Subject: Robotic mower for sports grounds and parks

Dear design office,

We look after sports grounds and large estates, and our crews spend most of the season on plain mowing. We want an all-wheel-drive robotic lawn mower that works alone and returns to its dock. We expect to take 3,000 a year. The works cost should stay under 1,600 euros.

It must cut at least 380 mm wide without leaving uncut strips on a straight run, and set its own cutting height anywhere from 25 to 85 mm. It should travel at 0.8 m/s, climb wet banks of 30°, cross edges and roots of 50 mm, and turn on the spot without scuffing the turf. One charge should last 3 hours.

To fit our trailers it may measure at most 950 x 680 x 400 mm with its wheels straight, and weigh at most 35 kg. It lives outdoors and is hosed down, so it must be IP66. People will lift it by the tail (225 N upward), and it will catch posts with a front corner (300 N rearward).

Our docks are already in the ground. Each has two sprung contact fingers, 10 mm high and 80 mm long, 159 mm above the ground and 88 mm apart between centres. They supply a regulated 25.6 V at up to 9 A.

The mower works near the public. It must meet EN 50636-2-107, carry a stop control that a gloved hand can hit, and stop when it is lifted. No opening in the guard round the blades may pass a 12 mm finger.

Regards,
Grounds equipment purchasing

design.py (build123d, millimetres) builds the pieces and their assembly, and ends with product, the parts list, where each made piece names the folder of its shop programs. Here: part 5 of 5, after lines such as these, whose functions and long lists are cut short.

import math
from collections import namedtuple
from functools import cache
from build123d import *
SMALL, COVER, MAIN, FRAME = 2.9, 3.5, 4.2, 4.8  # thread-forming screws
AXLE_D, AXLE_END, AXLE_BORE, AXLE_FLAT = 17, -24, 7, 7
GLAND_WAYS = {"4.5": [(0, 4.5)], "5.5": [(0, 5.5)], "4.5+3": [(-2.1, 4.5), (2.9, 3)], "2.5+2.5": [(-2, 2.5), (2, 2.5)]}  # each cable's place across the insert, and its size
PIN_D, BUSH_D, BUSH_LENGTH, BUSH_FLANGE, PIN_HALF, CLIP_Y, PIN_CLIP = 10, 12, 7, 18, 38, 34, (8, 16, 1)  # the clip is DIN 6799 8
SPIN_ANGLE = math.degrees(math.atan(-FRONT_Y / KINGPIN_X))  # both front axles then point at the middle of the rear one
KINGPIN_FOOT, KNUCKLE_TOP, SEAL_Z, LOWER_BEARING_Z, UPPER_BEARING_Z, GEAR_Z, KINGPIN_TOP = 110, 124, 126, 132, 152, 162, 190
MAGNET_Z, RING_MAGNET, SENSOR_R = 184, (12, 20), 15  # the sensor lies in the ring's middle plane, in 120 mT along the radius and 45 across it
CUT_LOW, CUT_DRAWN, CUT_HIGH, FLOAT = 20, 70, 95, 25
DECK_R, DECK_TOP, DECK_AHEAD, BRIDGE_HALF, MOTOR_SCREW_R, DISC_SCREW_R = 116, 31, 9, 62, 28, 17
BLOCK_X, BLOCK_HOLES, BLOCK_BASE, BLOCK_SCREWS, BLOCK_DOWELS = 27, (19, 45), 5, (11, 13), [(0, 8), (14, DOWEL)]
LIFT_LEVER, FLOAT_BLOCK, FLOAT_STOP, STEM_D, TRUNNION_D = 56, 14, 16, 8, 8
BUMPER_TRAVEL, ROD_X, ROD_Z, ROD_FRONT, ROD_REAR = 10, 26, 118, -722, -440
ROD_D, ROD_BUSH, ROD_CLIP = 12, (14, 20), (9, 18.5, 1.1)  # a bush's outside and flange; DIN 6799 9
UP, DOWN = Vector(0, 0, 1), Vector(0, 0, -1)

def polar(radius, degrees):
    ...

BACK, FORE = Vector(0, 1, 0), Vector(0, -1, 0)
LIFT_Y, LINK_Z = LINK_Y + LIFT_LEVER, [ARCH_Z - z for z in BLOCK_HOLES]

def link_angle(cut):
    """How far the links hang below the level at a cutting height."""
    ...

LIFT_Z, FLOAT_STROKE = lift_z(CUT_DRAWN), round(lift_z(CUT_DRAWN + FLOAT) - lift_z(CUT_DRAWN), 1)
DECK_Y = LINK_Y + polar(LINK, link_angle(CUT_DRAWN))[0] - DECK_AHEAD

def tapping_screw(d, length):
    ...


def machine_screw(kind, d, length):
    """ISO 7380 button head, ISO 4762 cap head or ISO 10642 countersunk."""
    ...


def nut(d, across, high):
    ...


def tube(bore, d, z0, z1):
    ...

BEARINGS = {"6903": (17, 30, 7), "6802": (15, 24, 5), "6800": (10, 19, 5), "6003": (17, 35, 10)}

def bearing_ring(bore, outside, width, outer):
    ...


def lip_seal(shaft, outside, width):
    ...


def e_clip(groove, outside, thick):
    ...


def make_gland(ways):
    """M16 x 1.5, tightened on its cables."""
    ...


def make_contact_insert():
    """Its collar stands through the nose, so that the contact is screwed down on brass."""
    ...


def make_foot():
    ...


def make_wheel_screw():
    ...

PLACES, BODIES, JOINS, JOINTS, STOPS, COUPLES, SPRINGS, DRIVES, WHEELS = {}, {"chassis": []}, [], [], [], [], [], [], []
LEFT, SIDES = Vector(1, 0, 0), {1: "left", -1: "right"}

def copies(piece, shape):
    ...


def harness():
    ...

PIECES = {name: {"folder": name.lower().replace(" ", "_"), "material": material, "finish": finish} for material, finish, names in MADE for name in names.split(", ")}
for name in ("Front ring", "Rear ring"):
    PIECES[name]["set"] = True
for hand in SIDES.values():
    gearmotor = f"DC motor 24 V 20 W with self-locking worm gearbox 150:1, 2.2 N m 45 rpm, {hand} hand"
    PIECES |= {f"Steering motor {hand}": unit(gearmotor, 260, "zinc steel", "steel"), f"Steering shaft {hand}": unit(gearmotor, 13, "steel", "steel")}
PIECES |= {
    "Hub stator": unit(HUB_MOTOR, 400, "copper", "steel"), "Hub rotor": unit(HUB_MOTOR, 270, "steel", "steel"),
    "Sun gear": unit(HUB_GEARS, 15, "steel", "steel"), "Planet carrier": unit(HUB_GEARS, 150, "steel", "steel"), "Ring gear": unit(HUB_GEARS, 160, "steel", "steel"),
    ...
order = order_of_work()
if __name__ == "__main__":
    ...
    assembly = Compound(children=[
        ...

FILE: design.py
        *copies("E-clip", e_clip(*PIN_CLIP)),  # E-clip
        *copies("Rod clip", e_clip(*ROD_CLIP)),  # Rod clip
        *copies("Gland 4.5", make_gland(GLAND_WAYS["4.5"])),  # Gland 4.5
        *copies("Gland 5.5", make_gland(GLAND_WAYS["5.5"])),  # Gland 5.5
        *copies("Gland 4.5+3", make_gland(GLAND_WAYS["4.5+3"])),  # Gland 4.5+3
        *copies("Gland 2.5+2.5", make_gland(GLAND_WAYS["2.5+2.5"])),  # Gland 2.5+2.5
        *copies("Bump stop", make_foot()),  # Bump stop
        *copies("Hub seal", lip_seal(AXLE_D, 28, 5)),  # Hub seal
        *copies("Kingpin seal", lip_seal(20, 35, 5)),  # Kingpin seal
        *copies("Ring magnet", tube(*RING_MAGNET, 0, KINGPIN_TOP - MAGNET_Z)),  # Ring magnet
        *copies("Float stop", tube(STEM_D - 0.2, 14, 0, FLOAT_STOP)),  # Float stop
        *copies("Kingpin nut", nut(14, 21, 7)),  # Kingpin nut
        *copies("Gland nut", nut(16, 19, 4)),  # Gland nut
        *copies("Insert M4x6", tube(4, 5, -6, 0)),  # Insert M4x6
        *copies("Contact insert", make_contact_insert()),  # Contact insert
        *copies("Washer 5x15", tube(5.3, 15, 0, 1.2)),  # Washer 5x15
        *copies("Washer 4x20", tube(4.3, 20, 0, 1.5)),  # Washer 4x20
        *copies("Bearing 6903 inner", bearing_ring(*BEARINGS["6903"], outer=False)),  # Bearing 6903 inner
        *copies("Bearing 6903 outer", bearing_ring(*BEARINGS["6903"], outer=True)),  # Bearing 6903 outer
        *copies("Bearing 6802 inner", bearing_ring(*BEARINGS["6802"], outer=False)),  # Bearing 6802 inner
        *copies("Bearing 6802 outer", bearing_ring(*BEARINGS["6802"], outer=True)),  # Bearing 6802 outer
        *copies("Bearing 6800 inner", bearing_ring(*BEARINGS["6800"], outer=False)),  # Bearing 6800 inner
        *copies("Bearing 6800 outer", bearing_ring(*BEARINGS["6800"], outer=True)),  # Bearing 6800 outer
        *copies("Bearing 6003 inner", bearing_ring(*BEARINGS["6003"], outer=False)),  # Bearing 6003 inner
        *copies("Bearing 6003 outer", bearing_ring(*BEARINGS["6003"], outer=True)),  # Bearing 6003 outer
        *copies("Screw 2.9x9.5", tapping_screw(SMALL, 9.5)),  # Screw 2.9x9.5
        *copies("Screw 3.5x10", tapping_screw(COVER, 10)),  # Screw 3.5x10
        *copies("Seal screw 3.5x10", tapping_screw(COVER, 10)),  # Seal screw 3.5x10
        *copies("Seal screw 3.5x13", tapping_screw(COVER, 13)),  # Seal screw 3.5x13
        *copies("Seal screw M3x8", machine_screw("cap", 3, 8)),  # Seal screw M3x8
        *copies("Seal screw M4x12", machine_screw("button", 4, 12)),  # Seal screw M4x12
        *copies("Locking screw M4x10", machine_screw("cap", 4, 10)),  # Locking screw M4x10
        *copies("Screw 4.2x16", tapping_screw(MAIN, 16)),  # Screw 4.2x16
        *copies("Screw 4.2x19", tapping_screw(MAIN, 19)),  # Screw 4.2x19
        *copies("Screw 4.8x16", tapping_screw(FRAME, 16)),  # Screw 4.8x16
        *copies("Sunk screw M3x10", machine_screw("sunk", 3, 10)),  # Sunk screw M3x10
        *copies("Cap screw M3x8", machine_screw("cap", 3, 8)),  # Cap screw M3x8
        *copies("Cap screw M4x10", machine_screw("cap", 4, 10)),  # Cap screw M4x10
        *copies("Cap screw M5x12", machine_screw("cap", 5, 12)),  # Cap screw M5x12
        *copies("Button screw M4x12", machine_screw("button", 4, 12)),  # Button screw M4x12
        *copies("Wheel screw M4x12", make_wheel_screw()),  # Wheel screw M4x12
        *copies("Locking screw M5x12", machine_screw("button", 5, 12)),  # Locking screw M5x12
    ])
    product = {
        "name": "Four-wheel-drive robot mower", "yearly": 3000,
        "pieces": PIECES, "bodies": BODIES, "joins": JOINS, "joints": JOINTS, "stops": STOPS, "couples": COUPLES,
        "springs": SPRINGS, "drives": DRIVES, "order": order,
        "loops": [{"between": ["lower link", "deck"], "at": (0, DECK_Y + DECK_AHEAD, CUT_DRAWN + DECK_TOP + BLOCK_HOLES[0]), "axis": LEFT},
                  {"between": ["upper link", "float"], "at": (0, LIFT_Y, LIFT_Z), "axis": LEFT, "type": "slot", "along": (0, *polar(1, -link_angle(CUT_DRAWN)))}],
        # Through the links the deck weighs 68 N on the float block; the relief spring takes 39 N of that, and the rest keeps the block on its stop.
        "followers": [{"joint": "float", "between": ["Float block-1", "Float stop-1"], "toward": -1}],
        # Supply rails. The pack gives 21.6 V through its own protection board, an XT60 plug and the controller's 30 A fuse; the controller holds the drives' sum to 28 A,
        #   and to 45 A for a second. The mower is off until the power key or the dock turns on the controller's load switch, which the processor then holds; off, it draws under a milliamp.
        #   Drive rail, 21.6 V 30 A: through the controller's relay to the three driver boards. The relay drops for either of the stop button's two channels, for the grip switch
        #     in the handle, when both lift switches see their arms hang, or one does for 0.5 s, and when the controller's accelerometer reads more than 45 degrees; the processor keeps it out until the keys release it.
        #     A 47 ohm thermistor across the contact leaves the bridges their idle current, to brake.
        #     The isolator key joins the pack's feed to the relay's coil and to this thermistor; without the key the rail is dead, and neither hubs nor cutters brake.
        #   Standby rail, 21.6 V 1 A: from the load switch through a fuse and the CAN leads to the drivers' processors and sensors, which stay awake when the relay drops.
        #   Head rail, 12 V 2 A: a converter on the controller, for the vision computer, its cameras and lights, and, through the panel board, the radio with its antenna.
        #   Logic rail, 5 V 2 A: a second converter, for the panel, display, rain probe, speaker, and the bumper and lift switches. Each driver makes its own 5 V for Hall sensors and encoders.
        #   Charging, 25.6 V 9 A, regulated by the dock: from the two contacts through a 15 A fuse and two diodes on the controller.
        # Front driver: both front hubs (6 A each at most) and the left steering motor with its encoder (2 A).
        # Deck driver: both cutter motors (10 A each, 18 A for a second, on two pins a phase) and the right steering motor with its encoder.
        # Rear driver: both rear hubs and the lift actuator with its counter and home switch (1 A).
        # Hubs and cutters brake by shorting their windings; the worms of steering and lift hold by themselves. The boards' plugs and the clips on the leads aren't drawn
        "cables": harness(),
        "rolls": {"along": FORE, "wheels": WHEELS},
        "show": [{"light": True, "move": {"lift": -16}, "seconds": 1},
                 {"move": {"roll": 400, "left disc": 2160, "right disc": 2160}, "seconds": 2, "steady": True},
                 {"move": {"bumper": 8}, "seconds": 0.3},
                 {"move": {"roll": 150, "bumper": 0, "left disc": 3240, "right disc": 3240}, "seconds": 1},
                 {"move": {"left steering": -SPIN_ANGLE, "right steering": SPIN_ANGLE, "lift": 6}, "seconds": 1},
                 {"move": {"left steering": 0, "right steering": 0, "lift": 0}, "seconds": 1}],
        "spec": {"size": [850, 610, 351], "grams": 30000, "volts": 21.6, "ip": 66, "run_hours": 3,
                 "loads": [{"on": "Handle-1", "newtons": 225, "way": UP, "at": (0, 105, 336)},  # half the mower, lifted with a jerk
                           {"on": "Bumper-1", "newtons": 300, "way": BACK, "at": (280, -709, ROD_Z)}]},  # a knock on its end
    }
